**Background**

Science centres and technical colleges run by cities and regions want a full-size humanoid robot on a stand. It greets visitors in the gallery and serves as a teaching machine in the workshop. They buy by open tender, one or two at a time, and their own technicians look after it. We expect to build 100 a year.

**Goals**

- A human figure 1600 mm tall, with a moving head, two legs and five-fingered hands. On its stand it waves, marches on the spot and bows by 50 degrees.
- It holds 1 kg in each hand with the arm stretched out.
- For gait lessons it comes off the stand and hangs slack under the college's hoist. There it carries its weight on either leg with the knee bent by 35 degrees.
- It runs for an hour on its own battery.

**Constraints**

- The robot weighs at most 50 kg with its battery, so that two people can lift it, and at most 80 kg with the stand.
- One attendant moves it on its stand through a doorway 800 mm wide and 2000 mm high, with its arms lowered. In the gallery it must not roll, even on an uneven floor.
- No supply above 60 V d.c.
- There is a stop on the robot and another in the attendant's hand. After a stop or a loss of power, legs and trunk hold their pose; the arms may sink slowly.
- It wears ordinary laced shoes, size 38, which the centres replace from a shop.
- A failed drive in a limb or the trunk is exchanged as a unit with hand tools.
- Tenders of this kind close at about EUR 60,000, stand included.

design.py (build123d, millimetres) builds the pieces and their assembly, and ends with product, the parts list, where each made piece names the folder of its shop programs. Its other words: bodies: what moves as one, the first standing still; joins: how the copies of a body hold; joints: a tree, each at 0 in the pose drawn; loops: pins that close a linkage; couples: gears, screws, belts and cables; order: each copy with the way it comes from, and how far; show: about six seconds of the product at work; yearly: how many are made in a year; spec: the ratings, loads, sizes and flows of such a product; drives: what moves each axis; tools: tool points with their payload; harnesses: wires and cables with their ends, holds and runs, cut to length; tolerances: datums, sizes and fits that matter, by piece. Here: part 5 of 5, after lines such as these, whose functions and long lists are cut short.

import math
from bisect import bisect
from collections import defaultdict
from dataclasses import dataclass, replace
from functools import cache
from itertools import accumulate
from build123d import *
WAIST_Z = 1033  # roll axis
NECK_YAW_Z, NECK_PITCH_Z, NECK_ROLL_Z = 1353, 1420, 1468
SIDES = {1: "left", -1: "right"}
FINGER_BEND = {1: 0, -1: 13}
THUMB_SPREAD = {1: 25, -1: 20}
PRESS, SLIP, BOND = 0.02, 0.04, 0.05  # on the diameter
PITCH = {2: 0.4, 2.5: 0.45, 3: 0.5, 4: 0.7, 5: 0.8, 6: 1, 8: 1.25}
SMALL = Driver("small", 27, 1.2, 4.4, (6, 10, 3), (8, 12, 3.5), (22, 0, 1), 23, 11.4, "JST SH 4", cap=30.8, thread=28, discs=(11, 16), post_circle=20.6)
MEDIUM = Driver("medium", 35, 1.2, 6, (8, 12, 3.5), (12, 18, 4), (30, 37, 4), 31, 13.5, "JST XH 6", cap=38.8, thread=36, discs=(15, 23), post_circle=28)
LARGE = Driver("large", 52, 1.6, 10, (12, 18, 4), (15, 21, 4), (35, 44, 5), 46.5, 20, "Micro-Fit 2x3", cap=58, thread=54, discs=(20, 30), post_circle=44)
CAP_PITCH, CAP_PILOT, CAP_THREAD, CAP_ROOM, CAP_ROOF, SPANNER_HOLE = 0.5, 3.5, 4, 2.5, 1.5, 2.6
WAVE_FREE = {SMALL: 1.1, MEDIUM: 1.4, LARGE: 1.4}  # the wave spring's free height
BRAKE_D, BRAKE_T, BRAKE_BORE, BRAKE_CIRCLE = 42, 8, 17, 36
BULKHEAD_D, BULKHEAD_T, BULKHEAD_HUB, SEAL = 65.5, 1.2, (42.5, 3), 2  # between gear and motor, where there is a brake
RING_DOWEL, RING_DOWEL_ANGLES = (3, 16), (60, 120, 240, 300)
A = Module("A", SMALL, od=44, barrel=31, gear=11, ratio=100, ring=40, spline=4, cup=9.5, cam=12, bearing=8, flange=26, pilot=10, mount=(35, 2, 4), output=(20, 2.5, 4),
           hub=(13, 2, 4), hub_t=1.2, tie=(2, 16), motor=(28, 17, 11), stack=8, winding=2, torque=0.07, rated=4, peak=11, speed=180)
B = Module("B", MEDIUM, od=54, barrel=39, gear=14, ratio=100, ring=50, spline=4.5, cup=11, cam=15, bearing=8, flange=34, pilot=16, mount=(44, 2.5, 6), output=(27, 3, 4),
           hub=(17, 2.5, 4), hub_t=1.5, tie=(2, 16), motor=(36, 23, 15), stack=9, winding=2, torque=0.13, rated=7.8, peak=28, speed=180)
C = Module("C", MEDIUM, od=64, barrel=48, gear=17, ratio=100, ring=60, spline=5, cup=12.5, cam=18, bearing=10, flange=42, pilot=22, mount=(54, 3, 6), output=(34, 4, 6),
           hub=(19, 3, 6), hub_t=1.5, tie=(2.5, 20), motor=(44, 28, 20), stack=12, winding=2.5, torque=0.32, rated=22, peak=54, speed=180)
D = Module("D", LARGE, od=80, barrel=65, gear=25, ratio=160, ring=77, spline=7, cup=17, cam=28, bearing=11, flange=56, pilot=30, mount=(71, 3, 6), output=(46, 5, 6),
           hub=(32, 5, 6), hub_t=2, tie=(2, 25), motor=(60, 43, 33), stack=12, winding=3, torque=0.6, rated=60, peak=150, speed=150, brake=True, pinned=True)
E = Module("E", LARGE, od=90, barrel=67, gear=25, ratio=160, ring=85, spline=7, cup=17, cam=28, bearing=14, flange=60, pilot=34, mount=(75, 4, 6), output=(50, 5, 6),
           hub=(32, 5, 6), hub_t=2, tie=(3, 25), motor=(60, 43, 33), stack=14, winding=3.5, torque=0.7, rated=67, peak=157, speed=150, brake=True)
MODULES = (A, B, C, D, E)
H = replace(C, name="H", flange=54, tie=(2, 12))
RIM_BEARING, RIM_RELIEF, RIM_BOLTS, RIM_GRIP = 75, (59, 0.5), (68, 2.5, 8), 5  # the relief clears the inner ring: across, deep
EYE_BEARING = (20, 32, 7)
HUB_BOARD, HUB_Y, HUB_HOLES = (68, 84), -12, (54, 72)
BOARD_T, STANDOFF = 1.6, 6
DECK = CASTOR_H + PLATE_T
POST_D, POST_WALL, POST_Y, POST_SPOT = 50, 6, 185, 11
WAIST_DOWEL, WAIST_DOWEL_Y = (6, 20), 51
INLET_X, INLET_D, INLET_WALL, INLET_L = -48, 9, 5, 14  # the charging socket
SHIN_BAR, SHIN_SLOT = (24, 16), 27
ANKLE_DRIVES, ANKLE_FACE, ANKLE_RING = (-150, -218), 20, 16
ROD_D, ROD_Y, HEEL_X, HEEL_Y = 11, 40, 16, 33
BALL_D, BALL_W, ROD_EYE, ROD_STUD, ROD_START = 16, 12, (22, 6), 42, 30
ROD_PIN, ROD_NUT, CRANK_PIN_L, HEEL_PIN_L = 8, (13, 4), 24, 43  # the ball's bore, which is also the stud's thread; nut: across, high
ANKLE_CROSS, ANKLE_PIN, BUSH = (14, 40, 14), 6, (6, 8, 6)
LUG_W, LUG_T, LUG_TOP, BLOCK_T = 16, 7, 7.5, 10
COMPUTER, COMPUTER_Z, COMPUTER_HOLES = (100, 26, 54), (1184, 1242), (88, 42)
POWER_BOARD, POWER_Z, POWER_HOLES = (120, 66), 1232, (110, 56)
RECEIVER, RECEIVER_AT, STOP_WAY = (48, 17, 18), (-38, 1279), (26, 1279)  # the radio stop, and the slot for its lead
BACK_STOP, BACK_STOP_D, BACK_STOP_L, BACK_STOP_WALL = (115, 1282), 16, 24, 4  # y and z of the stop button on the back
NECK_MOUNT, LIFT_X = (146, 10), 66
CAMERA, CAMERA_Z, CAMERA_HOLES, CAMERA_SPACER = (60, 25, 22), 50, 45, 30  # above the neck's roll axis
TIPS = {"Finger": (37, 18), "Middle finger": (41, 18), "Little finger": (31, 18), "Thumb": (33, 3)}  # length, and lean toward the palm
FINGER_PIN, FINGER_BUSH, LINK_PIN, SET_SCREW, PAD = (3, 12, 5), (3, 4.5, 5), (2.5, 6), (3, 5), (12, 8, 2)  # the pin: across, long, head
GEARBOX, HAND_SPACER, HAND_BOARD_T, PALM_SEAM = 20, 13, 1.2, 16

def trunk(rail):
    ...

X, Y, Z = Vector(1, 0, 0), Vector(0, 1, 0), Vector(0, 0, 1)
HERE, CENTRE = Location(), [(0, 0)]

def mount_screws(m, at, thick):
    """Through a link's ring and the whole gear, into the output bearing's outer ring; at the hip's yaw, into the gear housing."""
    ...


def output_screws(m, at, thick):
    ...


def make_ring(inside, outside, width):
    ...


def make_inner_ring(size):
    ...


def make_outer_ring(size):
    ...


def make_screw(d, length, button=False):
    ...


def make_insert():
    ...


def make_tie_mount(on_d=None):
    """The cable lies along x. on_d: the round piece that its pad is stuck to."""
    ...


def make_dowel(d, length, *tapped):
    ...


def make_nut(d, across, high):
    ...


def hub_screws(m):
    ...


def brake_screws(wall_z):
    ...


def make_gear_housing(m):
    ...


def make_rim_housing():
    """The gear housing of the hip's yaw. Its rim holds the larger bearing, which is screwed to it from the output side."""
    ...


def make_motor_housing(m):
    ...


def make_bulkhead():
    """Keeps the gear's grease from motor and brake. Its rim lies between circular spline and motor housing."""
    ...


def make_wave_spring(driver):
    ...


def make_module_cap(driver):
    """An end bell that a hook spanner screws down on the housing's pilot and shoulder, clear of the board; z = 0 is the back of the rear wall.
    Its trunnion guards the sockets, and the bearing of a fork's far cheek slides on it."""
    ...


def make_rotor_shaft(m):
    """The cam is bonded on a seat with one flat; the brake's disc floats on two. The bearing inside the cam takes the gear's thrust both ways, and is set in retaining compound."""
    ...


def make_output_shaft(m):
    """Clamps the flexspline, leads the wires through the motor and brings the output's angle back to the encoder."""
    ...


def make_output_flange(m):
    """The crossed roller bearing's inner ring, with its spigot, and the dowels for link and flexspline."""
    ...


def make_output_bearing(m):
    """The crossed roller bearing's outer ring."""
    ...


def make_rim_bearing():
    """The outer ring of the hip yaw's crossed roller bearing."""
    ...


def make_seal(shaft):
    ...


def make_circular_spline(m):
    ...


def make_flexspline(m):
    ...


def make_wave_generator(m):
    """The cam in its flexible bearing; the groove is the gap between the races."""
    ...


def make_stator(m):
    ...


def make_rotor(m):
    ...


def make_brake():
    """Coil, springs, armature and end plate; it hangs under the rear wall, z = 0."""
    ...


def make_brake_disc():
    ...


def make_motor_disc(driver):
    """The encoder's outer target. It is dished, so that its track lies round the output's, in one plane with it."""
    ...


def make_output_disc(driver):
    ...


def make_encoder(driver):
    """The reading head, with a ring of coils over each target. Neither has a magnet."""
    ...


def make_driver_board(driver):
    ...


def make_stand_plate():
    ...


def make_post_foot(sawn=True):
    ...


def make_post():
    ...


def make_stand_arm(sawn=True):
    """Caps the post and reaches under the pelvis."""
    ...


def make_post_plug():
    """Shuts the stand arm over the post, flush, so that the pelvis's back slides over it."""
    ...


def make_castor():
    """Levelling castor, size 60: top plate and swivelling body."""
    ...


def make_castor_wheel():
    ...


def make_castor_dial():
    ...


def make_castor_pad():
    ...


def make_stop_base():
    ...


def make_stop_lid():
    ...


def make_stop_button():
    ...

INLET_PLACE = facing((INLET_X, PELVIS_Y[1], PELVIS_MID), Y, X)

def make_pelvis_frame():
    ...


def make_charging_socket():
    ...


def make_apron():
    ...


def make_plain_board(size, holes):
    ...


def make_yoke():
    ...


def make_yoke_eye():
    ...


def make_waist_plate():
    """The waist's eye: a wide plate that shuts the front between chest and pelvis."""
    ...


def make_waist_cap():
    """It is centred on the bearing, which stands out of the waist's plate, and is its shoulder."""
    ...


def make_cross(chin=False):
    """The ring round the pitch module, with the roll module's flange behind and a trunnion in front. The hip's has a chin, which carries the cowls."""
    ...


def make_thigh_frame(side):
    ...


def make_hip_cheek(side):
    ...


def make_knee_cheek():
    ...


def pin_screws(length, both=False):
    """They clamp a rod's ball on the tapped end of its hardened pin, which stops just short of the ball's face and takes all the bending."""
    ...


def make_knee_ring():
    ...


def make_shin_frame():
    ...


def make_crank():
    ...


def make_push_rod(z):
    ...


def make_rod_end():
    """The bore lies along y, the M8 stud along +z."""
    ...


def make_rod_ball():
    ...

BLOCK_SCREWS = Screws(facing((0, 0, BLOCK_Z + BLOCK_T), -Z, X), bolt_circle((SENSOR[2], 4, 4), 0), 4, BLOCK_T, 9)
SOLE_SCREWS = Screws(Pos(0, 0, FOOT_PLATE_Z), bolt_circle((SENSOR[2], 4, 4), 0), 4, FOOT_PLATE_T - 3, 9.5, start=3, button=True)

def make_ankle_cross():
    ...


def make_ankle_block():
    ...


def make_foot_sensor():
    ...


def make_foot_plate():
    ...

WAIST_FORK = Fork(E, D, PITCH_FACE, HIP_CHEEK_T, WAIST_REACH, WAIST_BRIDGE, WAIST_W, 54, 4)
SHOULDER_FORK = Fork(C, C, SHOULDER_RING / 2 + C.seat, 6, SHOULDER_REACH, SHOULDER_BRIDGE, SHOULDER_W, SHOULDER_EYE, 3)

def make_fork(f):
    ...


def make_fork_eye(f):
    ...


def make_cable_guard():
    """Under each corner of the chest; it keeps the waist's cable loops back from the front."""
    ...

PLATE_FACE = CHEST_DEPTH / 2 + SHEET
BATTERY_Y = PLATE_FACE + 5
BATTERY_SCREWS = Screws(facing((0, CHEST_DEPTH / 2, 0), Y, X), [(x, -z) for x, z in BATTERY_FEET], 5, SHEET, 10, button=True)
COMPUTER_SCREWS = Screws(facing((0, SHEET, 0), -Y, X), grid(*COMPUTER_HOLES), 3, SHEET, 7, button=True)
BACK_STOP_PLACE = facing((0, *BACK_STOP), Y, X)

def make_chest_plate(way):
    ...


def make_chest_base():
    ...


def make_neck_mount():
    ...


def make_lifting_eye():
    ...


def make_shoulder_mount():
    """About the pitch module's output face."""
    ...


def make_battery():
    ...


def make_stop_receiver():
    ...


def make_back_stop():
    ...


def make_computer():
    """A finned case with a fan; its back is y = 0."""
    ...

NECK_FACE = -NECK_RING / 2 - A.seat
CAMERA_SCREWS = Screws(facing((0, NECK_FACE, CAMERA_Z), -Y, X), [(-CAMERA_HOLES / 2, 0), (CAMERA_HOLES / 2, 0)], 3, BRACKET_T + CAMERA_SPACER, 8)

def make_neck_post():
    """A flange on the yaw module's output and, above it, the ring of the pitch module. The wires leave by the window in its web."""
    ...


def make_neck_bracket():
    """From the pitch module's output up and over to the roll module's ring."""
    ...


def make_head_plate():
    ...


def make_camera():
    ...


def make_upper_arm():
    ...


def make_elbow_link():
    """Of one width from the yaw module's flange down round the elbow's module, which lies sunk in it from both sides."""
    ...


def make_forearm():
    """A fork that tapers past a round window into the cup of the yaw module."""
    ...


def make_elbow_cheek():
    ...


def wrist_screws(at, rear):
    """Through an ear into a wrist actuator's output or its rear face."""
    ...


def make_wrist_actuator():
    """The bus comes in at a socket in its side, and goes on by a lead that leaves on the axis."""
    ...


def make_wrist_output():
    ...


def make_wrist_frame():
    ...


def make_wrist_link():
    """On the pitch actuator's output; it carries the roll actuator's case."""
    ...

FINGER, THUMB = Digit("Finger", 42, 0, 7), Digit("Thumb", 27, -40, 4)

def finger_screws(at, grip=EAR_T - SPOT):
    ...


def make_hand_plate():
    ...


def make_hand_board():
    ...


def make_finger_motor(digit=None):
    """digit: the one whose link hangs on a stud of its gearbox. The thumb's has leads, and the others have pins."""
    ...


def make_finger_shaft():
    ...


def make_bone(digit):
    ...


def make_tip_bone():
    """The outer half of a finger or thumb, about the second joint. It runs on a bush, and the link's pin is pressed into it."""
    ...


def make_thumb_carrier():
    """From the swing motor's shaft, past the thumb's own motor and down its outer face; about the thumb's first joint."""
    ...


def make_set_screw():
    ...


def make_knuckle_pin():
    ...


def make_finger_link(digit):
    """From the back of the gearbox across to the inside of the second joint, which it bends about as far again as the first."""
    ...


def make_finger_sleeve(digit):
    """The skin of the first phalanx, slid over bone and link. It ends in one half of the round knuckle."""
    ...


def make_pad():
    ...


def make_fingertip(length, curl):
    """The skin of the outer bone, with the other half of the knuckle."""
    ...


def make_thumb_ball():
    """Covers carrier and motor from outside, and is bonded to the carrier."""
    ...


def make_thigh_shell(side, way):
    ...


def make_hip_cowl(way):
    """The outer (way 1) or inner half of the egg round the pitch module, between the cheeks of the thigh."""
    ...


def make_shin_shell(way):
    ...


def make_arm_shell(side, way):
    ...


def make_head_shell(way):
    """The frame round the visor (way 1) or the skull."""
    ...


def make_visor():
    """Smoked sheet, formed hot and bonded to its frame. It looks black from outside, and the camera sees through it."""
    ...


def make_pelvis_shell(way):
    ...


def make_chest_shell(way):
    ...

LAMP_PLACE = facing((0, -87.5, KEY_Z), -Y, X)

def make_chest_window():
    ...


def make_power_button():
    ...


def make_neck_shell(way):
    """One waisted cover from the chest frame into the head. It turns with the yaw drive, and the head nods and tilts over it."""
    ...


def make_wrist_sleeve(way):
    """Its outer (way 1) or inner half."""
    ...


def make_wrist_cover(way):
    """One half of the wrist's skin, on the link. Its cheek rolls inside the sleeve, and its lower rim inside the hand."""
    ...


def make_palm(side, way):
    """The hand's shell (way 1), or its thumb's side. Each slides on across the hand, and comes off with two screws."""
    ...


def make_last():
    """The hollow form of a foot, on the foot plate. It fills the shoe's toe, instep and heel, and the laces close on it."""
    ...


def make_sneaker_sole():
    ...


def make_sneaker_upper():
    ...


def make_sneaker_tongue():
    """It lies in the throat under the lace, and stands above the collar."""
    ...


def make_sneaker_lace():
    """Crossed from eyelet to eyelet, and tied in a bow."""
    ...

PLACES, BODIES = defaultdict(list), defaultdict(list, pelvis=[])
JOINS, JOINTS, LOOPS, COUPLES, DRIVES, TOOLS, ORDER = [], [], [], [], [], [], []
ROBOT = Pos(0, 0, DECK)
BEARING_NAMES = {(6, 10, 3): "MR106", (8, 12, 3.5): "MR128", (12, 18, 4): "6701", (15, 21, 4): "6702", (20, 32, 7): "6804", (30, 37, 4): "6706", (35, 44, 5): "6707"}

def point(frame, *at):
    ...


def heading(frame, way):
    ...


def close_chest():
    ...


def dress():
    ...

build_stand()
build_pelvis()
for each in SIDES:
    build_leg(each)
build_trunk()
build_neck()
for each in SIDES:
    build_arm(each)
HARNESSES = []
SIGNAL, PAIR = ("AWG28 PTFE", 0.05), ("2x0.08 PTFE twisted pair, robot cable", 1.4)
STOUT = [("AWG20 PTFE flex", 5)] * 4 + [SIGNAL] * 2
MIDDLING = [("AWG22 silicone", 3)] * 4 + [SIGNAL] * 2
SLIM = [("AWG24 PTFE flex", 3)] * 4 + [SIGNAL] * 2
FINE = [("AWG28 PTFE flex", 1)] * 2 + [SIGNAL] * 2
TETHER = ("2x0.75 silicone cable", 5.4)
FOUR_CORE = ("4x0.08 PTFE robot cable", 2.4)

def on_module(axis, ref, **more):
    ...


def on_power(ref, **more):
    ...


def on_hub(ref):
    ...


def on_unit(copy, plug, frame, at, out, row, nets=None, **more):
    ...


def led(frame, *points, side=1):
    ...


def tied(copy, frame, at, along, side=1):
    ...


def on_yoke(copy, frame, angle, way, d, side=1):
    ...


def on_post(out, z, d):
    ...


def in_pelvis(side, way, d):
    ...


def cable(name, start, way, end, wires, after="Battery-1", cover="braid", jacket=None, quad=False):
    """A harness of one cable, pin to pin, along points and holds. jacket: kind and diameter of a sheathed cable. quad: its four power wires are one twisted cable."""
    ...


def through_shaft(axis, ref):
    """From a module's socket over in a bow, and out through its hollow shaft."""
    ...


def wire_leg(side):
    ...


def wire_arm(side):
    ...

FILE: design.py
def wire_trunk():
    wires = [SIGNAL if "CAN" in net else ("AWG24 PTFE flex", 2) if net == "CHARGE" else ("AWG18 PTFE flex", 6.7) for net in trunk("+48V")]
    yoke, waist = "Waist yoke-1", ROBOT * Pos(0, 0, WAIST_Z)
    cable("battery", on_unit("Battery-1", "XT60", ROBOT, (-72, BATTERY_Y, 1210), -Y, Z), led(ROBOT, (-74, 0, 1211), (-60, -17, 1214)), on_power("J1"), [("AWG10 PTFE", 25)] * 2, cover="ties")
    cable("trunk", on_power("J2", fitted_in_place=True),
          [*led(ROBOT, (-14, -14, 1210), (-22, -26, 1226), (-18, -11, 1241), (-4, -1, 1220), (0, 0, 1175), (0, 0, 1115), (7, 6, 1100)), tied("Waist fork-1", ROBOT, (20, 21, 1102.2), (0.7, 1, 0)),
           *led(ROBOT, (48, 40, 1084), (84, 16, 1058), (92, -16, 1018), (60, -12, 988)), in_pelvis(1, -1, 6.3), *led(ROBOT, (41, -7, 932), (26, -17, 909), (8, -37, 906))],
          on_hub("J1"), wires)
    cable("waist yaw", on_power("J6"), led(ROBOT, (22, -13, 1210), (21, -26, 1226), (15, -12, 1240), (10, 0, 1220)), on_module("waist yaw", "J2"), STOUT, quad=True)
    cable("waist roll", on_hub("J6"),
          [*led(ROBOT, (-25, -6, 919), (-37, -4, 921), (-43, -4, 940)), in_pelvis(-1, 1, 5.3), *led(ROBOT, (-52, 8, 984), (-58, 45, 996)), on_yoke(yoke, waist, 180, 1, 5.3),
           *led(ROBOT, (-38, 150, 1028), (-12, 166, 1024))],
          on_module("waist roll", "J2"), STOUT, quad=True)
    cable("waist pitch", on_module("waist roll", "J1"),
          [*led(ROBOT, (12, 166, 1042), (38, 150, 1038)), on_yoke(yoke, waist, 0, -1, 5.3), *led(ROBOT, (60, 50, 1030), (66, 12, 1035))], on_module("waist pitch", "J2"), STOUT, quad=True)
    cable("neck yaw", on_power("J5"), led(ROBOT, (13, 5, 1259), (4, -8, 1282)), on_module("neck yaw", "J1"), FINE)
    cable("neck pitch", on_module("neck yaw", "J2", fitted_in_place=True), [*through_shaft("neck yaw", "J2"), *led(ROBOT, (7, 1, 1362), (22, 1, 1368), (32, 1, 1388), (34, 0, 1408))],
          on_module("neck pitch", "J2"), FINE, "Neck bracket-1", "twisted")
    cable("neck roll", on_module("neck pitch", "J1"), led(ROBOT, (33, 4, 1431), (25, 19, 1445), (7, 34, 1458)), on_module("neck roll", "J1"), FINE, cover="twisted")
    cable("camera", on_unit("Camera-1", "JST SH 4", ROBOT, (0, NECK_FACE - CAMERA_SCREWS.grip, NECK_ROLL_Z + CAMERA_Z), Y, X, ("+5V", "GND", "D+", "D-")),
          [*led(ROBOT, (6, -15, 1514)), tied("Head plate-1", ROBOT, (18, -22.8, 1500), (0.5, 0, -1)),
           *led(ROBOT, (28, -15, 1478), (29, -12, 1455), (17, -20, 1425), (14, -14, 1398), (13, -8, 1369), (5, -1, 1361), (0, -1, 1350), (0, -1, 1310), (12, -8, 1285), (24, -20, 1256))],
          on_unit("Vision computer-1", "JST SH 4", ROBOT, (24, -PLATE_FACE, 1246), Y, X, fitted_in_place=True, keyed="by a label"), [("AWG30 PTFE flex", 0.4)] * 2 + [("AWG32 PTFE flex", 0.02)] * 2, "@computers", "twisted")
    wide = COMPUTER[0] / 2
    cable("motion computer", on_power("J7"), led(ROBOT, (-23, 0, 1259), (-48, -22, 1250), (-72, -30, 1222), (-70, -47, 1196)), on_unit("Motion computer-1", "JST XH 10", ROBOT, (-wide, -48, 1190), -X, Z),
          SLIM[:2] + [SIGNAL] * 8, "@computers", jacket=("10x0.08 PTFE cable in twisted pairs", 4.4))
    cable("vision computer", on_power("J8"), led(ROBOT, (2, 2, 1262), (35, -22, 1266), (70, -26, 1230), (67, -45, 1229)), on_unit("Vision computer-1", "JST XH 2", ROBOT, (wide, -46, 1234), X, Z),
          MIDDLING[:2], "@computers", jacket=("2x0.34 PTFE cable", 3.2))
    cable("network", on_unit("Motion computer-1", "JST GH 4", ROBOT, (wide, -53, 1190), X, Z, ("TX+", "TX-", "RX+", "RX-"), keyed="either way round"), led(ROBOT, (70, -55, 1196), (80, -56, 1222), (70, -55, 1249)),
          on_unit("Vision computer-1", "JST GH 4", ROBOT, (wide, -53, 1255), X, Z, ("RX+", "RX-", "TX+", "TX-")), [SIGNAL] * 4, "@computers", jacket=("4x0.08 PTFE cable in twisted pairs", 3))
    cable("status lamp", on_power("J9"), led(ROBOT, (50, 4, 1218), (70, -20, 1206), (68, -45, 1207), (52, -70, 1196), (20, -72, 1186), (8, -72, 1225)),
          on_unit("Power button-1", "JST GH 2", ROBOT * LAMP_PLACE, (0, 0, -4), -Z, X), [SIGNAL] * 2, "@computers", jacket=PAIR)
    cable("main switch", on_unit("Battery-1", "JST SH 2", ROBOT, (74, BATTERY_Y, 1220), -Y, Z, ("ON", "COMMON")), led(ROBOT, (76, 0, 1218), (76, -45, 1216), (60, -71, 1215), (34, -70, 1224), (16, -70, 1237)),
          on_unit("Power button-1", "JST SH 2", ROBOT * LAMP_PLACE, (8, 8, -4), -Z, X), [SIGNAL] * 2, "@computers", jacket=PAIR)


def wire_stops():
    x, z = STOP_WAY
    cable("stop button", on_power("J10"), led(ROBOT, (22, 10, 1266), (x - 5, 20, z), (x - 5, 45, z), (45, 60, z), (40, 76, z), (12, 66, z)),
          on_unit("Back stop button-1", "JST SH 4", ROBOT * BACK_STOP_PLACE, (0, 0, -BACK_STOP_L), -Z, X), [SIGNAL] * 4, jacket=FOUR_CORE)
    cable("stop receiver", on_power("J11"), led(ROBOT, (34, 10, 1266), (x + 5, 20, z), (x + 3, 40, z - 3), (10, 48, z - 4)),
          on_unit("Stop receiver-1", "JST SH 6", ROBOT, (RECEIVER_AT[0] + RECEIVER[0] / 2, PLATE_FACE + RECEIVER[1] / 2, RECEIVER_AT[1]), X, Z), [SIGNAL] * 6, jacket=("6x0.08 PTFE cable", 2.9))


def wire_charger():
    poles, wires = ("GND", "CHARGE"), [("AWG18 silicone", 4)] * 2  # XT60: minus on pin 1, as on the pack
    joint, slope = point(ROBOT, -240, 250, 260), Vector(-0.5, 0.1, -0.86).normalized()
    cable("inlet", on_hub("J7"), led(ROBOT, (-10, 23, 927), (-22, 23, 931), (-38, 30, 942), (INLET_X, 38, 958)),
          on_unit("Charging socket-1", "lead", ROBOT * INLET_PLACE, (0, 0, -INLET_L), -Z, X, pitch=1.3), [("AWG24 PTFE", 2)] * 4)
    cable("charging lead", on_unit("Charging socket-1", "push-pull 2", ROBOT * INLET_PLACE, (0, 0, 1.5), Z, X, poles, amps=10, mm2=0.85),
          [*led(ROBOT, (INLET_X, 150, 958), (-38, 182, 920)), on_post(-X, 860, TETHER[1]), on_post(-X, 660, TETHER[1]), *led(ROBOT, (-62, 195, 570), (-150, 225, 410))],
          ({"by": "XT60", "at": joint, "out": heading(ROBOT, -slope), "mates": "charger cable.a"}, None), wires, "Pelvis back-1", jacket=TETHER)
    cable("charger cable", ({"by": "XT60", "at": joint, "out": heading(ROBOT, slope), "mates": "charging lead.b"}, poles), led(ROBOT, (-310, 265, 140), (-400, 285, 55), (-530, 310, -15)),
          ({"by": "open", "at": point(ROBOT, -620, 330, 12 - DECK), "out": heading(ROBOT, Vector(1, 0, 0.8).normalized())}, None), wires, "Pelvis back-1", jacket=TETHER)


for each in SIDES:
    wire_leg(each)
    wire_arm(each)
wire_trunk()
wire_stops()
wire_charger()
close_chest()
dress()


def copies(name, piece):
    return [at * piece for at in PLACES[name]]


if __name__ == "__main__":
    assembly = Compound(children=[
        *copies("Stand plate", make_stand_plate()),  # Stand plate
        *copies("Castor", make_castor()),  # Castor
        *copies("Castor wheel", make_castor_wheel()),  # Castor wheel
        *copies("Castor dial", make_castor_dial()),  # Castor dial
        *copies("Castor pad", make_castor_pad()),  # Castor pad
        *copies("Post foot", make_post_foot()),  # Post foot
        *copies("Post", make_post()),  # Post
        *copies("Stand arm", make_stand_arm()),  # Stand arm
        *copies("Post plug", make_post_plug()),  # Post plug
        *copies("Stop base", make_stop_base()),  # Stop base
        *copies("Stop lid", make_stop_lid()),  # Stop lid
        *copies("Stop button", make_stop_button()),  # Stop button
        *copies("Pelvis frame", make_pelvis_frame()),  # Pelvis frame
        *copies("Waist dowel", make_dowel(*WAIST_DOWEL)),  # Waist dowel
        *copies("Charging socket", make_charging_socket()),  # Charging socket
        *copies("Socket nut", make_nut(INLET_D - 0.1, 11, 2)),  # Socket nut
        *copies("Spacer 6", make_ring(3.2, 6, STANDOFF)),  # Spacer 6
        *copies("Hub board", make_plain_board(HUB_BOARD, HUB_HOLES)),  # Hub board
        *copies("Output flange H", make_output_flange(H)),  # Output flange H
        *copies("Output bearing H", make_rim_bearing()),  # Output bearing H
        *copies("Seal H", make_seal(H.flange)),  # Seal H
        *copies("Gear housing H", make_rim_housing()),  # Gear housing H
        *copies("Motor housing H", make_motor_housing(H)),  # Motor housing H
        *copies("Output flange C", make_output_flange(C)),  # Output flange C
        *copies("Output bearing C", make_output_bearing(C)),  # Output bearing C
        *copies("Seal C", make_seal(C.flange)),  # Seal C

        *copies("Flexspline C", make_flexspline(C)),  # Flexspline C
        *copies("Output shaft C", make_output_shaft(C)),  # Output shaft C
        *copies("Gear housing C", make_gear_housing(C)),  # Gear housing C
        *copies("Circular spline C", make_circular_spline(C)),  # Circular spline C
        *copies("Rotor shaft C", make_rotor_shaft(C)),  # Rotor shaft C
        *copies("Wave generator C", make_wave_generator(C)),  # Wave generator C
        *copies("Rotor C", make_rotor(C)),  # Rotor C
        *copies("Bearing MR128 inner", make_inner_ring(MEDIUM.cam_bearing)),  # Bearing MR128 inner
        *copies("Bearing MR128 outer", make_outer_ring(MEDIUM.cam_bearing)),  # Bearing MR128 outer
        *copies("Motor housing C", make_motor_housing(C)),  # Motor housing C
        *copies("Bearing 6701 inner", make_inner_ring(LARGE.cam_bearing)),  # Bearing 6701 inner
        *copies("Bearing 6701 outer", make_outer_ring(LARGE.cam_bearing)),  # Bearing 6701 outer
        *copies("Stator C", make_stator(C)),  # Stator C
        *copies("Wave spring medium", make_wave_spring(MEDIUM)),  # Wave spring medium
        *copies("Motor disc medium", make_motor_disc(MEDIUM)),  # Motor disc medium
        *copies("Output disc medium", make_output_disc(MEDIUM)),  # Output disc medium
        *copies("Encoder medium", make_encoder(MEDIUM)),  # Encoder medium
        *copies("Driver board medium", make_driver_board(MEDIUM)),  # Driver board medium
        *copies("Module cap medium", make_module_cap(MEDIUM)),  # Module cap medium
        *copies("Yoke", make_yoke()),  # Yoke
        *copies("Output flange E", make_output_flange(E)),  # Output flange E
        *copies("Output bearing E", make_output_bearing(E)),  # Output bearing E
        *copies("Seal E", make_seal(E.flange)),  # Seal E
        *copies("Flexspline E", make_flexspline(E)),  # Flexspline E
        *copies("Output shaft E", make_output_shaft(E)),  # Output shaft E
        *copies("Gear housing E", make_gear_housing(E)),  # Gear housing E
        *copies("Circular spline E", make_circular_spline(E)),  # Circular spline E
        *copies("Rotor shaft E", make_rotor_shaft(E)),  # Rotor shaft E
        *copies("Wave generator E", make_wave_generator(E)),  # Wave generator E
        *copies("Rotor E", make_rotor(E)),  # Rotor E
        *copies("Motor housing E", make_motor_housing(E)),  # Motor housing E
        *copies("Bearing 6702 inner", make_inner_ring(LARGE.tail_bearing)),  # Bearing 6702 inner
        *copies("Bearing 6702 outer", make_outer_ring(LARGE.tail_bearing)),  # Bearing 6702 outer
        *copies("Bulkhead", make_bulkhead()),  # Bulkhead
        *copies("Rotor seal", make_seal(E.collar)),  # Rotor seal
        *copies("Ring dowel", make_dowel(*RING_DOWEL)),  # Ring dowel
        *copies("Brake", make_brake()),  # Brake
        *copies("Brake disc", make_brake_disc()),  # Brake disc
        *copies("Stator E", make_stator(E)),  # Stator E
        *copies("Wave spring large", make_wave_spring(LARGE)),  # Wave spring large
        *copies("Motor disc large", make_motor_disc(LARGE)),  # Motor disc large
        *copies("Output disc large", make_output_disc(LARGE)),  # Output disc large
        *copies("Encoder large", make_encoder(LARGE)),  # Encoder large
        *copies("Driver board large", make_driver_board(LARGE)),  # Driver board large
        *copies("Module cap large", make_module_cap(LARGE)),  # Module cap large
        *copies("Hip cross", make_cross(chin=True)),  # Hip cross
        *copies("Hip cowl outer", make_hip_cowl(1)),  # Hip cowl outer
        *copies("Hip cowl inner", make_hip_cowl(-1)),  # Hip cowl inner
        *copies("Yoke eye", make_yoke_eye()),  # Yoke eye
        *copies("Bearing 6804 inner", make_inner_ring(EYE_BEARING)),  # Bearing 6804 inner
        *copies("Bearing 6804 outer", make_outer_ring(EYE_BEARING)),  # Bearing 6804 outer
        *copies("Thigh frame left", make_thigh_frame(1)),  # Thigh frame left
        *copies("Thigh frame right", make_thigh_frame(-1)),  # Thigh frame right
        *copies("Hip cheek left", make_hip_cheek(1)),  # Hip cheek left
        *copies("Hip cheek right", make_hip_cheek(-1)),  # Hip cheek right
        *copies("Bearing 6707 inner", make_inner_ring(LARGE.cheek_bearing)),  # Bearing 6707 inner
        *copies("Bearing 6707 outer", make_outer_ring(LARGE.cheek_bearing)),  # Bearing 6707 outer
        *copies("Shin frame", make_shin_frame()),  # Shin frame
        *copies("Knee ring", make_knee_ring()),  # Knee ring
        *copies("Output flange D", make_output_flange(D)),  # Output flange D
        *copies("Output bearing D", make_output_bearing(D)),  # Output bearing D
        *copies("Seal D", make_seal(D.flange)),  # Seal D
        *copies("Flexspline D", make_flexspline(D)),  # Flexspline D
        *copies("Output shaft D", make_output_shaft(D)),  # Output shaft D
        *copies("Gear housing D", make_gear_housing(D)),  # Gear housing D
        *copies("Circular spline D", make_circular_spline(D)),  # Circular spline D
        *copies("Rotor shaft D", make_rotor_shaft(D)),  # Rotor shaft D
        *copies("Wave generator D", make_wave_generator(D)),  # Wave generator D
        *copies("Rotor D", make_rotor(D)),  # Rotor D
        *copies("Motor housing D", make_motor_housing(D)),  # Motor housing D
        *copies("Stator D", make_stator(D)),  # Stator D
        *copies("Foot sensor", make_foot_sensor()),  # Foot sensor
        *copies("Foot plate", make_foot_plate()),  # Foot plate
        *copies("Ankle block", make_ankle_block()),  # Ankle block
        *copies("Ankle cross", make_ankle_cross()),  # Ankle cross
        *copies("Bush", make_ring(BUSH[0] + SLIP, *BUSH[1:])),  # Bush
        *copies("Roll pin", make_dowel(ANKLE_PIN, 16)),  # Roll pin
        *copies("Pitch pin", make_dowel(ANKLE_PIN, SHIN_BAR[0])),  # Pitch pin
        *copies("Crank", make_crank()),  # Crank
        *copies("Push rod upper", make_push_rod(ANKLE_DRIVES[0])),  # Push rod upper
        *copies("Rod end", make_rod_end()),  # Rod end
        *copies("Rod ball", make_rod_ball()),  # Rod ball
        *copies("Jam nut", make_nut(ROD_PIN, *ROD_NUT)),  # Jam nut
        *copies("Crank pin", make_dowel(ROD_PIN, CRANK_PIN_L, *pin_screws(CRANK_PIN_L))),  # Crank pin
        *copies("Heel pin", make_dowel(ROD_PIN, HEEL_PIN_L, *pin_screws(HEEL_PIN_L, both=True))),  # Heel pin
        *copies("Last", make_last()),  # Last
        *copies("Heel spacer", make_ring(ROD_PIN + 0.1, ROD_PIN + 1.5, HEEL_X - BALL_W / 2 - LUG_W / 2)),  # Heel spacer
        *copies("Push rod lower", make_push_rod(ANKLE_DRIVES[1])),  # Push rod lower
        *copies("Knee cheek", make_knee_cheek()),  # Knee cheek
        *copies("Waist yoke", make_yoke()),  # Waist yoke
        *copies("Cross", make_cross()),  # Cross
        *copies("Waist plate", make_waist_plate()),  # Waist plate
        *copies("Waist cap", make_waist_cap()),  # Waist cap
        *copies("Cable guard", make_cable_guard()),  # Cable guard
        *copies("Waist fork", make_fork(WAIST_FORK)),  # Waist fork
        *copies("Waist cheek", make_fork_eye(WAIST_FORK)),  # Waist cheek
        *copies("Chest base", make_chest_base()),  # Chest base
        *copies("Back plate", make_chest_plate(-1)),  # Back plate
        *copies("Power board", make_plain_board(POWER_BOARD, POWER_HOLES)),  # Power board
        *copies("Neck mount", make_neck_mount()),  # Neck mount
        *copies("Output flange A", make_output_flange(A)),  # Output flange A
        *copies("Output bearing A", make_output_bearing(A)),  # Output bearing A
        *copies("Seal A", make_seal(A.flange)),  # Seal A
        *copies("Flexspline A", make_flexspline(A)),  # Flexspline A
        *copies("Output shaft A", make_output_shaft(A)),  # Output shaft A
        *copies("Gear housing A", make_gear_housing(A)),  # Gear housing A
        *copies("Circular spline A", make_circular_spline(A)),  # Circular spline A
        *copies("Rotor shaft A", make_rotor_shaft(A)),  # Rotor shaft A
        *copies("Wave generator A", make_wave_generator(A)),  # Wave generator A
        *copies("Rotor A", make_rotor(A)),  # Rotor A
        *copies("Bearing MR106 inner", make_inner_ring(SMALL.cam_bearing)),  # Bearing MR106 inner
        *copies("Bearing MR106 outer", make_outer_ring(SMALL.cam_bearing)),  # Bearing MR106 outer
        *copies("Motor housing A", make_motor_housing(A)),  # Motor housing A
        *copies("Stator A", make_stator(A)),  # Stator A
        *copies("Wave spring small", make_wave_spring(SMALL)),  # Wave spring small
        *copies("Motor disc small", make_motor_disc(SMALL)),  # Motor disc small
        *copies("Output disc small", make_output_disc(SMALL)),  # Output disc small
        *copies("Encoder small", make_encoder(SMALL)),  # Encoder small
        *copies("Driver board small", make_driver_board(SMALL)),  # Driver board small
        *copies("Module cap small", make_module_cap(SMALL)),  # Module cap small
        *copies("Lifting eye", make_lifting_eye()),  # Lifting eye
        *copies("Neck post", make_neck_post()),  # Neck post
        *copies("Neck bracket", make_neck_bracket()),  # Neck bracket
        *copies("Head plate", make_head_plate()),  # Head plate
        *copies("Spacer 30", make_ring(3.2, 6, CAMERA_SPACER)),  # Spacer 30
        *copies("Camera", make_camera()),  # Camera
        *copies("Shoulder mount", make_shoulder_mount()),  # Shoulder mount
        *copies("Shoulder fork", make_fork(SHOULDER_FORK)),  # Shoulder fork
        *copies("Upper arm", make_upper_arm()),  # Upper arm
        *copies("Output flange B", make_output_flange(B)),  # Output flange B
        *copies("Output bearing B", make_output_bearing(B)),  # Output bearing B
        *copies("Seal B", make_seal(B.flange)),  # Seal B
        *copies("Flexspline B", make_flexspline(B)),  # Flexspline B
        *copies("Output shaft B", make_output_shaft(B)),  # Output shaft B
        *copies("Gear housing B", make_gear_housing(B)),  # Gear housing B
        *copies("Circular spline B", make_circular_spline(B)),  # Circular spline B
        *copies("Rotor shaft B", make_rotor_shaft(B)),  # Rotor shaft B
        *copies("Wave generator B", make_wave_generator(B)),  # Wave generator B
        *copies("Rotor B", make_rotor(B)),  # Rotor B
        *copies("Motor housing B", make_motor_housing(B)),  # Motor housing B
        *copies("Stator B", make_stator(B)),  # Stator B
        *copies("Shoulder eye", make_fork_eye(SHOULDER_FORK)),  # Shoulder eye
        *copies("Bearing 6706 inner", make_inner_ring(MEDIUM.cheek_bearing)),  # Bearing 6706 inner
        *copies("Bearing 6706 outer", make_outer_ring(MEDIUM.cheek_bearing)),  # Bearing 6706 outer
        *copies("Elbow link", make_elbow_link()),  # Elbow link
        *copies("Forearm", make_forearm()),  # Forearm
        *copies("Elbow cheek", make_elbow_cheek()),  # Elbow cheek
        *copies("Wrist frame", make_wrist_frame()),  # Wrist frame
        *copies("Wrist sleeve outer", make_wrist_sleeve(1)),  # Wrist sleeve outer
        *copies("Wrist sleeve inner", make_wrist_sleeve(-1)),  # Wrist sleeve inner
        *copies("Wrist actuator", make_wrist_actuator()),  # Wrist actuator
        *copies("Wrist output", make_wrist_output()),  # Wrist output
        *copies("Wrist link", make_wrist_link()),  # Wrist link
        *copies("Wrist cover", make_wrist_cover(1)),  # Wrist cover
        *copies("Wrist cable cover", make_wrist_cover(-1)),  # Wrist cable cover
        *copies("Hand plate", make_hand_plate()),  # Hand plate
        *copies("Finger motor", make_finger_motor(FINGER)),  # Finger motor
        *copies("Finger shaft", make_finger_shaft()),  # Finger shaft
        *copies("Thumb motor", make_finger_motor(THUMB)),  # Thumb motor
        *copies("Thumb shaft", make_finger_shaft()),  # Thumb shaft
        *copies("Swing motor", make_finger_motor()),  # Swing motor
        *copies("Swing shaft", make_finger_shaft()),  # Swing shaft
        *copies("Finger bone", make_bone(FINGER)),  # Finger bone
        *copies("Thumb bone", make_bone(THUMB)),  # Thumb bone
        *copies("Finger link", make_finger_link(FINGER)),  # Finger link
        *copies("Thumb link", make_finger_link(THUMB)),  # Thumb link
        *copies("Finger sleeve", make_finger_sleeve(FINGER)),  # Finger sleeve
        *copies("Thumb sleeve", make_finger_sleeve(THUMB)),  # Thumb sleeve
        *copies("Tip bone", make_tip_bone()),  # Tip bone
        *copies("Finger bush", make_ring(FINGER_BUSH[0] + SLIP, *FINGER_BUSH[1:])),  # Finger bush
        *copies("Finger", make_fingertip(*TIPS["Finger"])),  # Finger
        *copies("Middle finger", make_fingertip(*TIPS["Middle finger"])),  # Middle finger
        *copies("Little finger", make_fingertip(*TIPS["Little finger"])),  # Little finger
        *copies("Thumb", make_fingertip(*TIPS["Thumb"])),  # Thumb
        *copies("Finger pad", make_pad()),  # Finger pad
        *copies("Knuckle pin", make_knuckle_pin()),  # Knuckle pin
        *copies("Link pin", make_dowel(*LINK_PIN)),  # Link pin
        *copies("Grub", make_set_screw()),  # Grub
        *copies("Thumb carrier", make_thumb_carrier()),  # Thumb carrier
        *copies("Thumb ball", make_thumb_ball()),  # Thumb ball
        *copies("Spacer 13", make_ring(3.2, 6, HAND_SPACER)),  # Spacer 13
        *copies("Hand board", make_hand_board()),  # Hand board
        *copies("Palm left", make_palm(1, 1)),  # Palm left
        *copies("Hand side left", make_palm(1, -1)),  # Hand side left
        *copies("Palm right", make_palm(-1, 1)),  # Palm right
        *copies("Hand side right", make_palm(-1, -1)),  # Hand side right
        *copies("Insert", make_insert()),  # Insert
        *copies("Tie mount", make_tie_mount()),  # Tie mount
        *copies("Tie mount ring", make_tie_mount(E.od)),  # Tie mount ring
        *copies("Tie mount post", make_tie_mount(POST_D)),  # Tie mount post
        *copies("Battery", make_battery()),  # Battery
        *copies("Stop receiver", make_stop_receiver()),  # Stop receiver
        *copies("Back stop button", make_back_stop()),  # Back stop button
        *copies("Back stop nut", make_ring(BACK_STOP_D, BACK_STOP_D + 4, 5)),  # Back stop nut
        *copies("Front plate", make_chest_plate(1)),  # Front plate
        *copies("Motion computer", make_computer()),  # Motion computer
        *copies("Vision computer", make_computer()),  # Vision computer
        *copies("Apron", make_apron()),  # Apron
        *copies("Pelvis front", make_pelvis_shell(1)),  # Pelvis front
        *copies("Pelvis back", make_pelvis_shell(-1)),  # Pelvis back
        *copies("Chest front", make_chest_shell(1)),  # Chest front
        *copies("Chest window", make_chest_window()),  # Chest window
        *copies("Power button", make_power_button()),  # Power button
        *copies("Chest back", make_chest_shell(-1)),  # Chest back
        *copies("Neck front", make_neck_shell(1)),  # Neck front
        *copies("Neck back", make_neck_shell(-1)),  # Neck back
        *copies("Visor frame", make_head_shell(1)),  # Visor frame
        *copies("Visor", make_visor()),  # Visor
        *copies("Skull", make_head_shell(-1)),  # Skull
        *copies("Arm front left", make_arm_shell(1, 1)),  # Arm front left
        *copies("Arm back left", make_arm_shell(1, -1)),  # Arm back left
        *copies("Thigh front left", make_thigh_shell(1, 1)),  # Thigh front left
        *copies("Thigh back left", make_thigh_shell(1, -1)),  # Thigh back left
        *copies("Shin front", make_shin_shell(1)),  # Shin front
        *copies("Shin back", make_shin_shell(-1)),  # Shin back
        *copies("Sneaker sole", make_sneaker_sole()),  # Sneaker sole
        *copies("Sneaker upper", make_sneaker_upper()),  # Sneaker upper
        *copies("Sneaker tongue", make_sneaker_tongue()),  # Sneaker tongue
        *copies("Sneaker lace", make_sneaker_lace()),  # Sneaker lace
        *copies("Arm front right", make_arm_shell(-1, 1)),  # Arm front right
        *copies("Arm back right", make_arm_shell(-1, -1)),  # Arm back right
        *copies("Thigh front right", make_thigh_shell(-1, 1)),  # Thigh front right
        *copies("Thigh back right", make_thigh_shell(-1, -1)),  # Thigh back right
        *copies("Button screw M2.5x6", make_screw(2.5, 6, button=True)),  # Button screw M2.5x6
        *copies("Button screw M2.5x10", make_screw(2.5, 10, button=True)),  # Button screw M2.5x10
        *copies("Button screw M3x6", make_screw(3, 6, button=True)),  # Button screw M3x6
        *copies("Button screw M3x8", make_screw(3, 8, button=True)),  # Button screw M3x8
        *copies("Button screw M3x10", make_screw(3, 10, button=True)),  # Button screw M3x10
        *copies("Button screw M3x12", make_screw(3, 12, button=True)),  # Button screw M3x12
        *copies("Button screw M3x20", make_screw(3, 20, button=True)),  # Button screw M3x20
        *copies("Button screw M3x30", make_screw(3, 30, button=True)),  # Button screw M3x30
        *copies("Button screw M4x10", make_screw(4, 10, button=True)),  # Button screw M4x10
        *copies("Button screw M4x12", make_screw(4, 12, button=True)),  # Button screw M4x12
        *copies("Button screw M4x14", make_screw(4, 14, button=True)),  # Button screw M4x14
        *copies("Button screw M4x16", make_screw(4, 16, button=True)),  # Button screw M4x16
        *copies("Button screw M4x20", make_screw(4, 20, button=True)),  # Button screw M4x20
        *copies("Button screw M5x8", make_screw(5, 8, button=True)),  # Button screw M5x8
        *copies("Button screw M5x10", make_screw(5, 10, button=True)),  # Button screw M5x10
        *copies("Button screw M5x12", make_screw(5, 12, button=True)),  # Button screw M5x12
        *copies("Button screw M5x14", make_screw(5, 14, button=True)),  # Button screw M5x14
        *copies("Button screw M5x16", make_screw(5, 16, button=True)),  # Button screw M5x16
        *copies("Cap screw M2x5", make_screw(2, 5)),  # Cap screw M2x5
        *copies("Cap screw M2x6", make_screw(2, 6)),  # Cap screw M2x6
        *copies("Cap screw M2x8", make_screw(2, 8)),  # Cap screw M2x8
        *copies("Cap screw M2x12", make_screw(2, 12)),  # Cap screw M2x12
        *copies("Cap screw M2x16", make_screw(2, 16)),  # Cap screw M2x16
        *copies("Cap screw M2x25", make_screw(2, 25)),  # Cap screw M2x25
        *copies("Cap screw M2.5x8", make_screw(2.5, 8)),  # Cap screw M2.5x8
        *copies("Cap screw M2.5x10", make_screw(2.5, 10)),  # Cap screw M2.5x10
        *copies("Cap screw M2.5x20", make_screw(2.5, 20)),  # Cap screw M2.5x20
        *copies("Cap screw M2.5x25", make_screw(2.5, 25)),  # Cap screw M2.5x25
        *copies("Cap screw M2.5x30", make_screw(2.5, 30)),  # Cap screw M2.5x30
        *copies("Cap screw M3x10", make_screw(3, 10)),  # Cap screw M3x10
        *copies("Cap screw M3x12", make_screw(3, 12)),  # Cap screw M3x12
        *copies("Cap screw M3x14", make_screw(3, 14)),  # Cap screw M3x14
        *copies("Cap screw M3x20", make_screw(3, 20)),  # Cap screw M3x20
        *copies("Cap screw M3x25", make_screw(3, 25)),  # Cap screw M3x25
        *copies("Cap screw M3x30", make_screw(3, 30)),  # Cap screw M3x30
        *copies("Cap screw M3x35", make_screw(3, 35)),  # Cap screw M3x35
        *copies("Cap screw M3x40", make_screw(3, 40)),  # Cap screw M3x40
        *copies("Cap screw M3x45", make_screw(3, 45)),  # Cap screw M3x45
        *copies("Cap screw M4x16", make_screw(4, 16)),  # Cap screw M4x16
        *copies("Cap screw M4x45", make_screw(4, 45)),  # Cap screw M4x45
        *copies("Cap screw M5x10", make_screw(5, 10)),  # Cap screw M5x10
        *copies("Cap screw M5x14", make_screw(5, 14)),  # Cap screw M5x14
        *copies("Cap screw M5x20", make_screw(5, 20)),  # Cap screw M5x20
        *copies("Cap screw M6x16", make_screw(6, 16)),  # Cap screw M6x16
        *copies("Cap screw M6x30", make_screw(6, 30)),  # Cap screw M6x30
        *copies("Cap screw M8x35", make_screw(8, 35)),  # Cap screw M8x35
        *copies("Cap screw M8x45", make_screw(8, 45)),  # Cap screw M8x45
    ])


def made(name, material, finish, **more):
    return {name: {"folder": name.lower().replace(" ", "_"), "material": material, "finish": finish, **more}}


def family(names, material, finish):
    return {name: entry for each in names for name, entry in made(each, material, finish).items()}


def bought(what, material, finish, grams=None, *screws):
    threads = [thread for pattern in screws for thread in pattern.threads()]
    return {"bought": what, "material": material, "finish": finish, **({"grams": grams} if grams else {}), **({"threads": threads} if threads else {})}


def thread(male, d, pitch, start, end):
    return [{"male": male, "d": d, "pitch": pitch, "from": [0, 0, start], "to": [0, 0, end]}]


def housing_thread(m):
    return thread(True, m.driver.thread, CAP_PITCH, m.wall_end + CAP_THREAD, m.wall_end)[0]


def cap_thread(driver):
    return thread(False, driver.thread, CAP_PITCH, 0, CAP_THREAD)[0]


def wave(way):
    return {"right shoulder pitch": 60, "right shoulder roll": 20, "right arm yaw": 25 * way, "right elbow": 80, "right forearm yaw": -50, "right wrist pitch": 10 * way, "right wrist roll": 25 * way,
            "right thumb swing": 70, "right thumb": -25, "neck yaw": -30 * way, "neck roll": 8 * way, "waist yaw": -15 * way}


def step(side, swing=12):
    leg, arm = SIDES[side], SIDES[-side]
    fists = {f"{name} {finger} finger": 30 - FINGER_BEND[each] for each, name in SIDES.items() for finger in ("index", "middle", "ring", "little")}
    thumbs = {joint: angle for each, name in SIDES.items() for joint, angle in ((name + " thumb", THUMB_SPREAD[each] - 40), (name + " thumb swing", 20))}
    return {f"{leg} hip pitch": 57, f"{leg} knee": 75, f"{leg} ankle pitch": 20, f"{leg} hip roll": swing, f"{leg} hip yaw": swing, f"{leg} ankle roll": swing,
            f"{arm} shoulder pitch": 35, f"{arm} shoulder roll": 5, f"{arm} arm yaw": -20, f"{arm} elbow": 70, f"{arm} forearm yaw": 30, f"{arm} wrist pitch": 15, f"{arm} wrist roll": 10,
            f"{leg} shoulder pitch": -20, f"{leg} elbow": 30, "waist roll": -4 * side, "waist yaw": 10 * side, **fists, **thumbs}


BOW = {"waist pitch": 25, "neck pitch": 15}
REST = dict.fromkeys({**wave(1), **step(1), **step(-1), **BOW}, 0)
ALLOY, BRIGHT, DARK, WHITE, CREAM, OLIVE = "aluminium 7075-T6", "aluminium", "#2b2926 anodised aluminium", "#efefea paint", "#e9e6d6 paint", "#7d7658 anodised aluminium"
# Grams of output flange, output bearing, circular spline, flexspline, wave generator, stator and rotor
MODULE_GRAMS = {A: (29, 35, 19, 6, 13, 27, 7), B: (50, 52, 32, 11, 24, 50, 14), C: (95, 94, 50, 15, 41, 95, 24), D: (190, 165, 68, 38, 128, 146, 49), E: (280, 275, 134, 38, 128, 170, 57)}


def module_pieces(m):
    flange, outer, spline, cup, cam, stator, rotor = MODULE_GRAMS[m]
    bearing = f"crossed roller output bearing, size {m.gear}, {m.ring} x {m.bearing}, tapped rings"
    gear = f"strain wave reducer, short cup component set {m.gear}, {m.ratio} to 1, {m.rated} N m, peak {m.peak} N m"
    motor = f"frameless torque motor {m.motor[0]} x {m.stack}, bore {m.motor[2]}, 48 V, {m.torque} N m"
    return {
        **made(f"Gear housing {m.name}", ALLOY, DARK),
        **made(f"Motor housing {m.name}", ALLOY, DARK, threads=[housing_thread(m)]),
        **family((f"Rotor shaft {m.name}", f"Output shaft {m.name}"), "stainless steel 303", "stainless steel"),
        f"Output flange {m.name}": bought(bearing, "bearing steel", "steel", flange, output_screws(m, HERE, 0), hub_screws(m)),
        f"Output bearing {m.name}": bought(bearing, "bearing steel", "blackened steel", outer, mount_screws(m, HERE, 0)),
        f"Seal {m.name}": bought(f"rotary shaft seal {m.flange} x {m.flange + 4} x 2", "rubber NBR", "black rubber"),
        f"Circular spline {m.name}": bought(gear, "ductile iron", "steel", spline),
        f"Flexspline {m.name}": bought(gear, "alloy steel", "steel", cup),
        f"Wave generator {m.name}": bought(gear, "bearing steel", "steel", cam),
        f"Stator {m.name}": bought(motor, "laminated silicon steel and copper", "copper", stator),
        f"Rotor {m.name}": bought(motor, "steel ring with neodymium magnets", "nickel", rotor),
    }


def driver_pieces(driver):
    return {
        **made(f"Module cap {driver.name}", ALLOY, DARK, threads=[cap_thread(driver)]),
        **made(f"Driver board {driver.name}", "FR4", "black plastic"),
        f"Encoder {driver.name}": bought(f"dual inductive absolute encoder head {driver.rim}, hollow, 2 x 17 bit, BiSS-C at 3.3 V levels, 5 V 30 mA", "FR4 and PPS", "green plastic", round(driver.rim ** 2 / 400)),
        f"Motor disc {driver.name}": bought(f"outer target of an inductive encoder, {driver.tail_bearing[0]} x {driver.discs[1]}", "copper-clad laminate", "copper", round(driver.discs[1] ** 2 / 450, 1)),
        f"Output disc {driver.name}": bought(f"inner target of an inductive encoder, {driver.cam_bearing[0]} x {driver.discs[0]}", "copper-clad laminate", "copper", round(driver.discs[0] ** 2 / 1000, 1)),
        f"Wave spring {driver.name}": {**bought(f"wave spring washer for a ball bearing of {driver.tail_bearing[1]} outside, {WAVE_FREE[driver]} high when free", "spring steel", "blackened steel"), "flexible": True},
    }


def screw_piece(name):
    kind, _, size = name.split()
    return {"bought": f"{'ISO7380' if kind == 'Button' else 'ISO4762'} {size}"}


CASTOR, STOP = "levelling castor, size 60, top plate 73 x 73, 250 kg", "portable radio emergency stop sender with its own cell"
BRAKE = f"slim spring-applied brake 0.6 N m, 36 V 3.8 W, {BRAKE_D} x {BRAKE_T}"
WRIST_DRIVE = "miniature strain wave servo actuator 30 x 26, 48 V, CAN, 100 to 1, 1.6 N m"
FINGER_DRIVE = "micro worm gear motor 12 x 10 with potentiometer, 6 V, 15 rpm, 0.25 N m"
FINGER_DRIVES = {"Finger": "with stud and pins", "Thumb": "with stud and leads", "Swing": "with pins, shaft to either side"}
HIP_BEARING = f"crossed roller output bearing, {RIM_BEARING} x {H.bearing}, pitch circle 56, 11.3 kN static, tapped inner ring"
ROD_END, SNEAKER = "high-misalignment rod end M8, male, bore 8, 9 kN", "laced sneaker, size 38"
product = {
    "name": "Tianlian T1 humanoid robot on its stand",
    "yearly": 100,
    "pieces": {
        **{name: entry for m in MODULES for name, entry in module_pieces(m).items()},
        **made("Gear housing H", ALLOY, DARK),
        **made("Motor housing H", ALLOY, DARK, threads=[housing_thread(H)]),
        "Output flange H": bought(HIP_BEARING, "bearing steel", "steel", 165, output_screws(H, HERE, 0), hub_screws(H)),
        "Output bearing H": bought(HIP_BEARING, "bearing steel", "blackened steel", 138),
        "Seal H": bought(f"rotary shaft seal {H.flange} x {H.flange + 4} x 2", "rubber NBR", "black rubber"),
        **{name: entry for driver in (SMALL, MEDIUM, LARGE) for name, entry in driver_pieces(driver).items()},
        **family(("Pelvis frame", "Yoke", "Yoke eye", "Waist cap", "Thigh frame left", "Thigh frame right", "Hip cheek left", "Hip cheek right",
                  "Knee cheek", "Knee ring", "Shin frame", "Crank", "Ankle block", "Foot plate", "Waist fork", "Waist cheek",
                  "Chest base", "Shoulder mount", "Shoulder fork", "Shoulder eye", "Upper arm", "Elbow link", "Forearm", "Elbow cheek", "Neck post", "Neck bracket", "Head plate"), ALLOY, BRIGHT),
        **made("Waist yoke", ALLOY, DARK, folder="yoke"),
        **family(("Cross", "Hip cross", "Waist plate", "Wrist frame", "Wrist link", "Hand plate", "Finger bone", "Thumb bone", "Tip bone", "Thumb carrier", "Bulkhead", "Push rod upper", "Push rod lower"), ALLOY, DARK),
        **family(("Front plate", "Back plate", "Neck mount"), "aluminium 6061-T6", OLIVE),
        **family(("Apron", "Post foot"), "aluminium 6061-T6", BRIGHT),
        **made("Stand arm", "aluminium 6061-T6", DARK),
        **made("Stand plate", "mild steel S235", "#30363b paint"),
        **made("Post", "mild steel S235", "#14151c paint"),
        **made("Ankle cross", "steel C45", "blackened steel"),
        **family(("Finger link", "Thumb link"), "stainless steel 304", "stainless steel"),
        **made("Finger pad", "rubber NBR", "black rubber"),
        **family(("Chest front", "Chest back", "Pelvis front", "Pelvis back"), "resin", WHITE),
        **family(("Neck front", "Neck back", "Shin front", "Shin back", *[f"{limb} {half} {name}" for limb in ("Thigh", "Arm") for half in ("front", "back") for name in SIDES.values()]), "resin", CREAM),
        **family(("Wrist sleeve outer", "Wrist sleeve inner"), "resin", "#9a957c paint"),
        **family(("Hip cowl outer", "Hip cowl inner"), "resin", "#35342a paint"),
        **made("Chest window", "resin", "#4a4c58 plastic"),
        **made("Visor", "PC", "#0b0b10 plastic"),  # optical sheet, smoked to a fifth of the light
        **family(("Visor frame", "Skull", "Last", "Cable guard", "Wrist cover", "Wrist cable cover", "Finger sleeve", "Thumb sleeve", "Thumb ball", *TIPS,
                  *[f"{half} {name}" for half in ("Palm", "Hand side") for name in SIDES.values()]), "resin", "#15151b plastic"),
        **family(("Power board", "Hub board"), "FR4", "green plastic"),
        **made("Hand board", "FR4", "black plastic"),
        **{name: screw_piece(name) for name in PLACES if " screw " in name},
        **{f"Bearing {name} {ring}": bought("thin section ball bearing {} ZZ, {} x {} x {}".format(name, *size), "bearing steel", "steel") for size, name in BEARING_NAMES.items() for ring in ("inner", "outer")},
        "Rotor seal": bought(f"rotary shaft seal {E.collar} x {E.collar + 2 * SEAL} x {SEAL}", "rubber NBR", "black rubber"),
        "Brake": bought(BRAKE, "steel and copper", "blackened steel", 48, brake_screws(0)),
        "Brake disc": bought(BRAKE, "steel", "steel", 13),
        "Wrist actuator": bought(WRIST_DRIVE, "aluminium and steel", "#15151b paint", 70, wrist_screws(HERE, True)),
        "Wrist output": bought(WRIST_DRIVE, "steel", "blackened steel", 15, wrist_screws(HERE, False)),
        **{kind + " motor": bought(f"{FINGER_DRIVE}, {build}", "steel", "blackened steel", 16, finger_screws(HERE)) for kind, build in FINGER_DRIVES.items()},
        **{kind + " shaft": bought(f"{FINGER_DRIVE}, {build}", "steel", "blackened steel", 1) for kind, build in FINGER_DRIVES.items()},
        "Finger bush": bought("wrapped composite bush {} x {} x {}".format(*FINGER_BUSH), "steel, bronze and PTFE", "bronze"),
        "Rod end": {**bought(ROD_END, "steel", "zinc steel", 20), "threads": thread(True, ROD_PIN, PITCH[ROD_PIN], ROD_STUD, 18)},
        "Rod ball": bought(ROD_END, "bearing steel", "chrome", 10),
        **{name: bought("adhesive cable tie mount 10 x 10", "PA6", "black plastic") for name in PLACES if name.startswith("Tie mount")},
        "Jam nut": {"bought": "ISO4035 M8"},
        "Insert": {"bought": "INSERT M3x6"},  # set in epoxy, since the resin does not melt
        "Pitch pin": bought("hardened and ground dowel pin 6 x 24", "bearing steel", "steel"),
        "Roll pin": bought("hardened and ground dowel pin 6 x 16", "bearing steel", "steel"),
        "Bush": bought("wrapped composite bush 6 x 8 x 6", "steel, bronze and PTFE", "bronze"),
        "Spacer 6": bought("aluminium round spacer M3 x 6, plain, outside 6", "aluminium", "aluminium"),
        "Spacer 13": bought("aluminium round spacer M3 x 13, plain, outside 6", "aluminium", "aluminium"),
        "Spacer 30": bought("aluminium round spacer M3 x 30, plain, outside 6", "aluminium", "aluminium"),
        "Heel spacer": bought("steel spacer sleeve 8.1 x 9.5 x 2", "steel", "zinc steel"),
        "Heel pin": bought(f"hardened and ground shaft {ROD_PIN} x {HEEL_PIN_L}, both ends tapped M5", "bearing steel", "steel", None, *pin_screws(HEEL_PIN_L, both=True)),
        "Crank pin": bought(f"hardened and ground dowel pin {ROD_PIN} x {CRANK_PIN_L}, one end tapped M5", "bearing steel", "steel", None, *pin_screws(CRANK_PIN_L)),
        **{name: bought("hardened and ground dowel pin {} x {}".format(*size), "bearing steel", "steel") for name, size in (("Ring dowel", RING_DOWEL), ("Waist dowel", WAIST_DOWEL), ("Link pin", LINK_PIN))},
        "Knuckle pin": bought("hardened and ground dowel pin with a head, 3 m6 x 12", "bearing steel", "blackened steel"),
        "Post plug": bought("ribbed flush plug for a 38 bore", "LDPE", "#15151b plastic"),
        "Grub": {**bought("hexagon socket set screw M3 x 5, flat point", "steel", "blackened steel"), "threads": thread(True, SET_SCREW[0], PITCH[SET_SCREW[0]], 0, SET_SCREW[1])},
        "Charging socket": {**bought("push-pull panel socket, 2 poles, 10 A, 250 V, with leads", "brass", "chrome", 7), "threads": thread(True, INLET_D - 0.1, 0.6, -INLET_L, 0)},
        "Socket nut": {**bought("panel nut M9 x 0.6", "brass", "nickel"), "threads": thread(False, INLET_D - 0.1, 0.6, 0, 2)},
        "Stop receiver": bought("radio emergency stop receiver, two safety relays that open when the signal is lost, 12 V 1 W", "ABS", "yellow plastic", 25),
        "Back stop button": {**bought("emergency stop button 16, head 30, 2 NC", "PA6", "red plastic", 15), "threads": thread(True, BACK_STOP_D, 1, -BACK_STOP_L, 0)},
        "Back stop nut": {**bought("locking ring M16 x 1", "PA6", "black plastic"), "threads": thread(False, BACK_STOP_D, 1, 0, 5)},
        "Lifting eye": {**bought("eye bolt M6", "steel", "blackened steel", 22), "threads": thread(True, 6, PITCH[6], 0, -NECK_MOUNT[1])},
        "Foot sensor": bought("six-axis force and torque sensor 46 x 22, 1500 N, 48 V, CAN with terminator, potted lead", "stainless steel", "stainless steel", 190, BLOCK_SCREWS, SOLE_SCREWS),
        "Battery": bought("lithium-ion pack 12S3P, 44 V, 16 Ah, with protection board that ends the charge at 48 V, switch input, thermistor and 25 A fuse", "lithium cells in an aluminium case", "#20242c paint", 3800, BATTERY_SCREWS),
        "Motion computer": bought("motion computer with four terminated CAN FD ports and fan, 12 V 15 W", "aluminium case", "dark grey paint", 210, COMPUTER_SCREWS),
        "Vision computer": bought("vision computer with fan, 12 V 25 W", "aluminium case", "dark grey paint", 230, COMPUTER_SCREWS),

        "Camera": bought("passive stereo depth camera 60 x 25 x 22, USB, 5 V 2 W", "aluminium case", "black paint", 55, CAMERA_SCREWS),
        "Power button": bought("latching push button 36 with LED, 12 V 0.5 W", "PC", "#dfe3f5 plastic", 8),
        "Sneaker sole": bought(SNEAKER, "foam rubber", "#e8e2c0 rubber", 190),
        "Sneaker upper": bought(SNEAKER, "fabric", "#efeac6 fabric", 75),
        "Sneaker tongue": bought(SNEAKER, "fabric", "#efeac6 fabric", 10),
        "Sneaker lace": bought(SNEAKER, "fabric", "#efeac6 fabric", 5),
        "Castor": bought(CASTOR, "die-cast aluminium", "#e6e0cc paint", 520),
        "Castor wheel": bought(CASTOR, "PA6", "black plastic", 60),
        "Castor dial": bought(CASTOR, "PA6", "#6e1c12 plastic", 20),
        "Castor pad": bought(CASTOR, "rubber NBR", "black rubber", 40),
        "Stop base": bought(STOP, "ABS", "#2c3238 plastic", 71),
        "Stop lid": bought(STOP, "ABS", "yellow plastic", 40),
        "Stop button": bought(STOP, "PA6", "red plastic", 28),
    },
    "bodies": BODIES,
    "joins": JOINS,
    "joints": JOINTS,
    "loops": LOOPS,
    "couples": COUPLES,
    "drives": DRIVES,
    "tools": TOOLS,
    "harnesses": HARNESSES,
    "order": ORDER,
    "show": [{"move": {**REST, **pose}, "seconds": seconds} for pose, seconds in ((wave(1), 1.2), (wave(-1), 0.7), (step(1), 1.2), (step(-1), 1.2), (BOW, 1.1), (REST, 0.6))],
    "tolerances": {"together": [["Circular spline D", "Motor housing D"]]},  # the dowels' holes are reamed through both, with the gear centred in its housing
    "spec": {"grams": 71000, "volts": 48},  # the robot's 43 kg, and 28 kg for the stand; the supply is 36 to 48 V
}
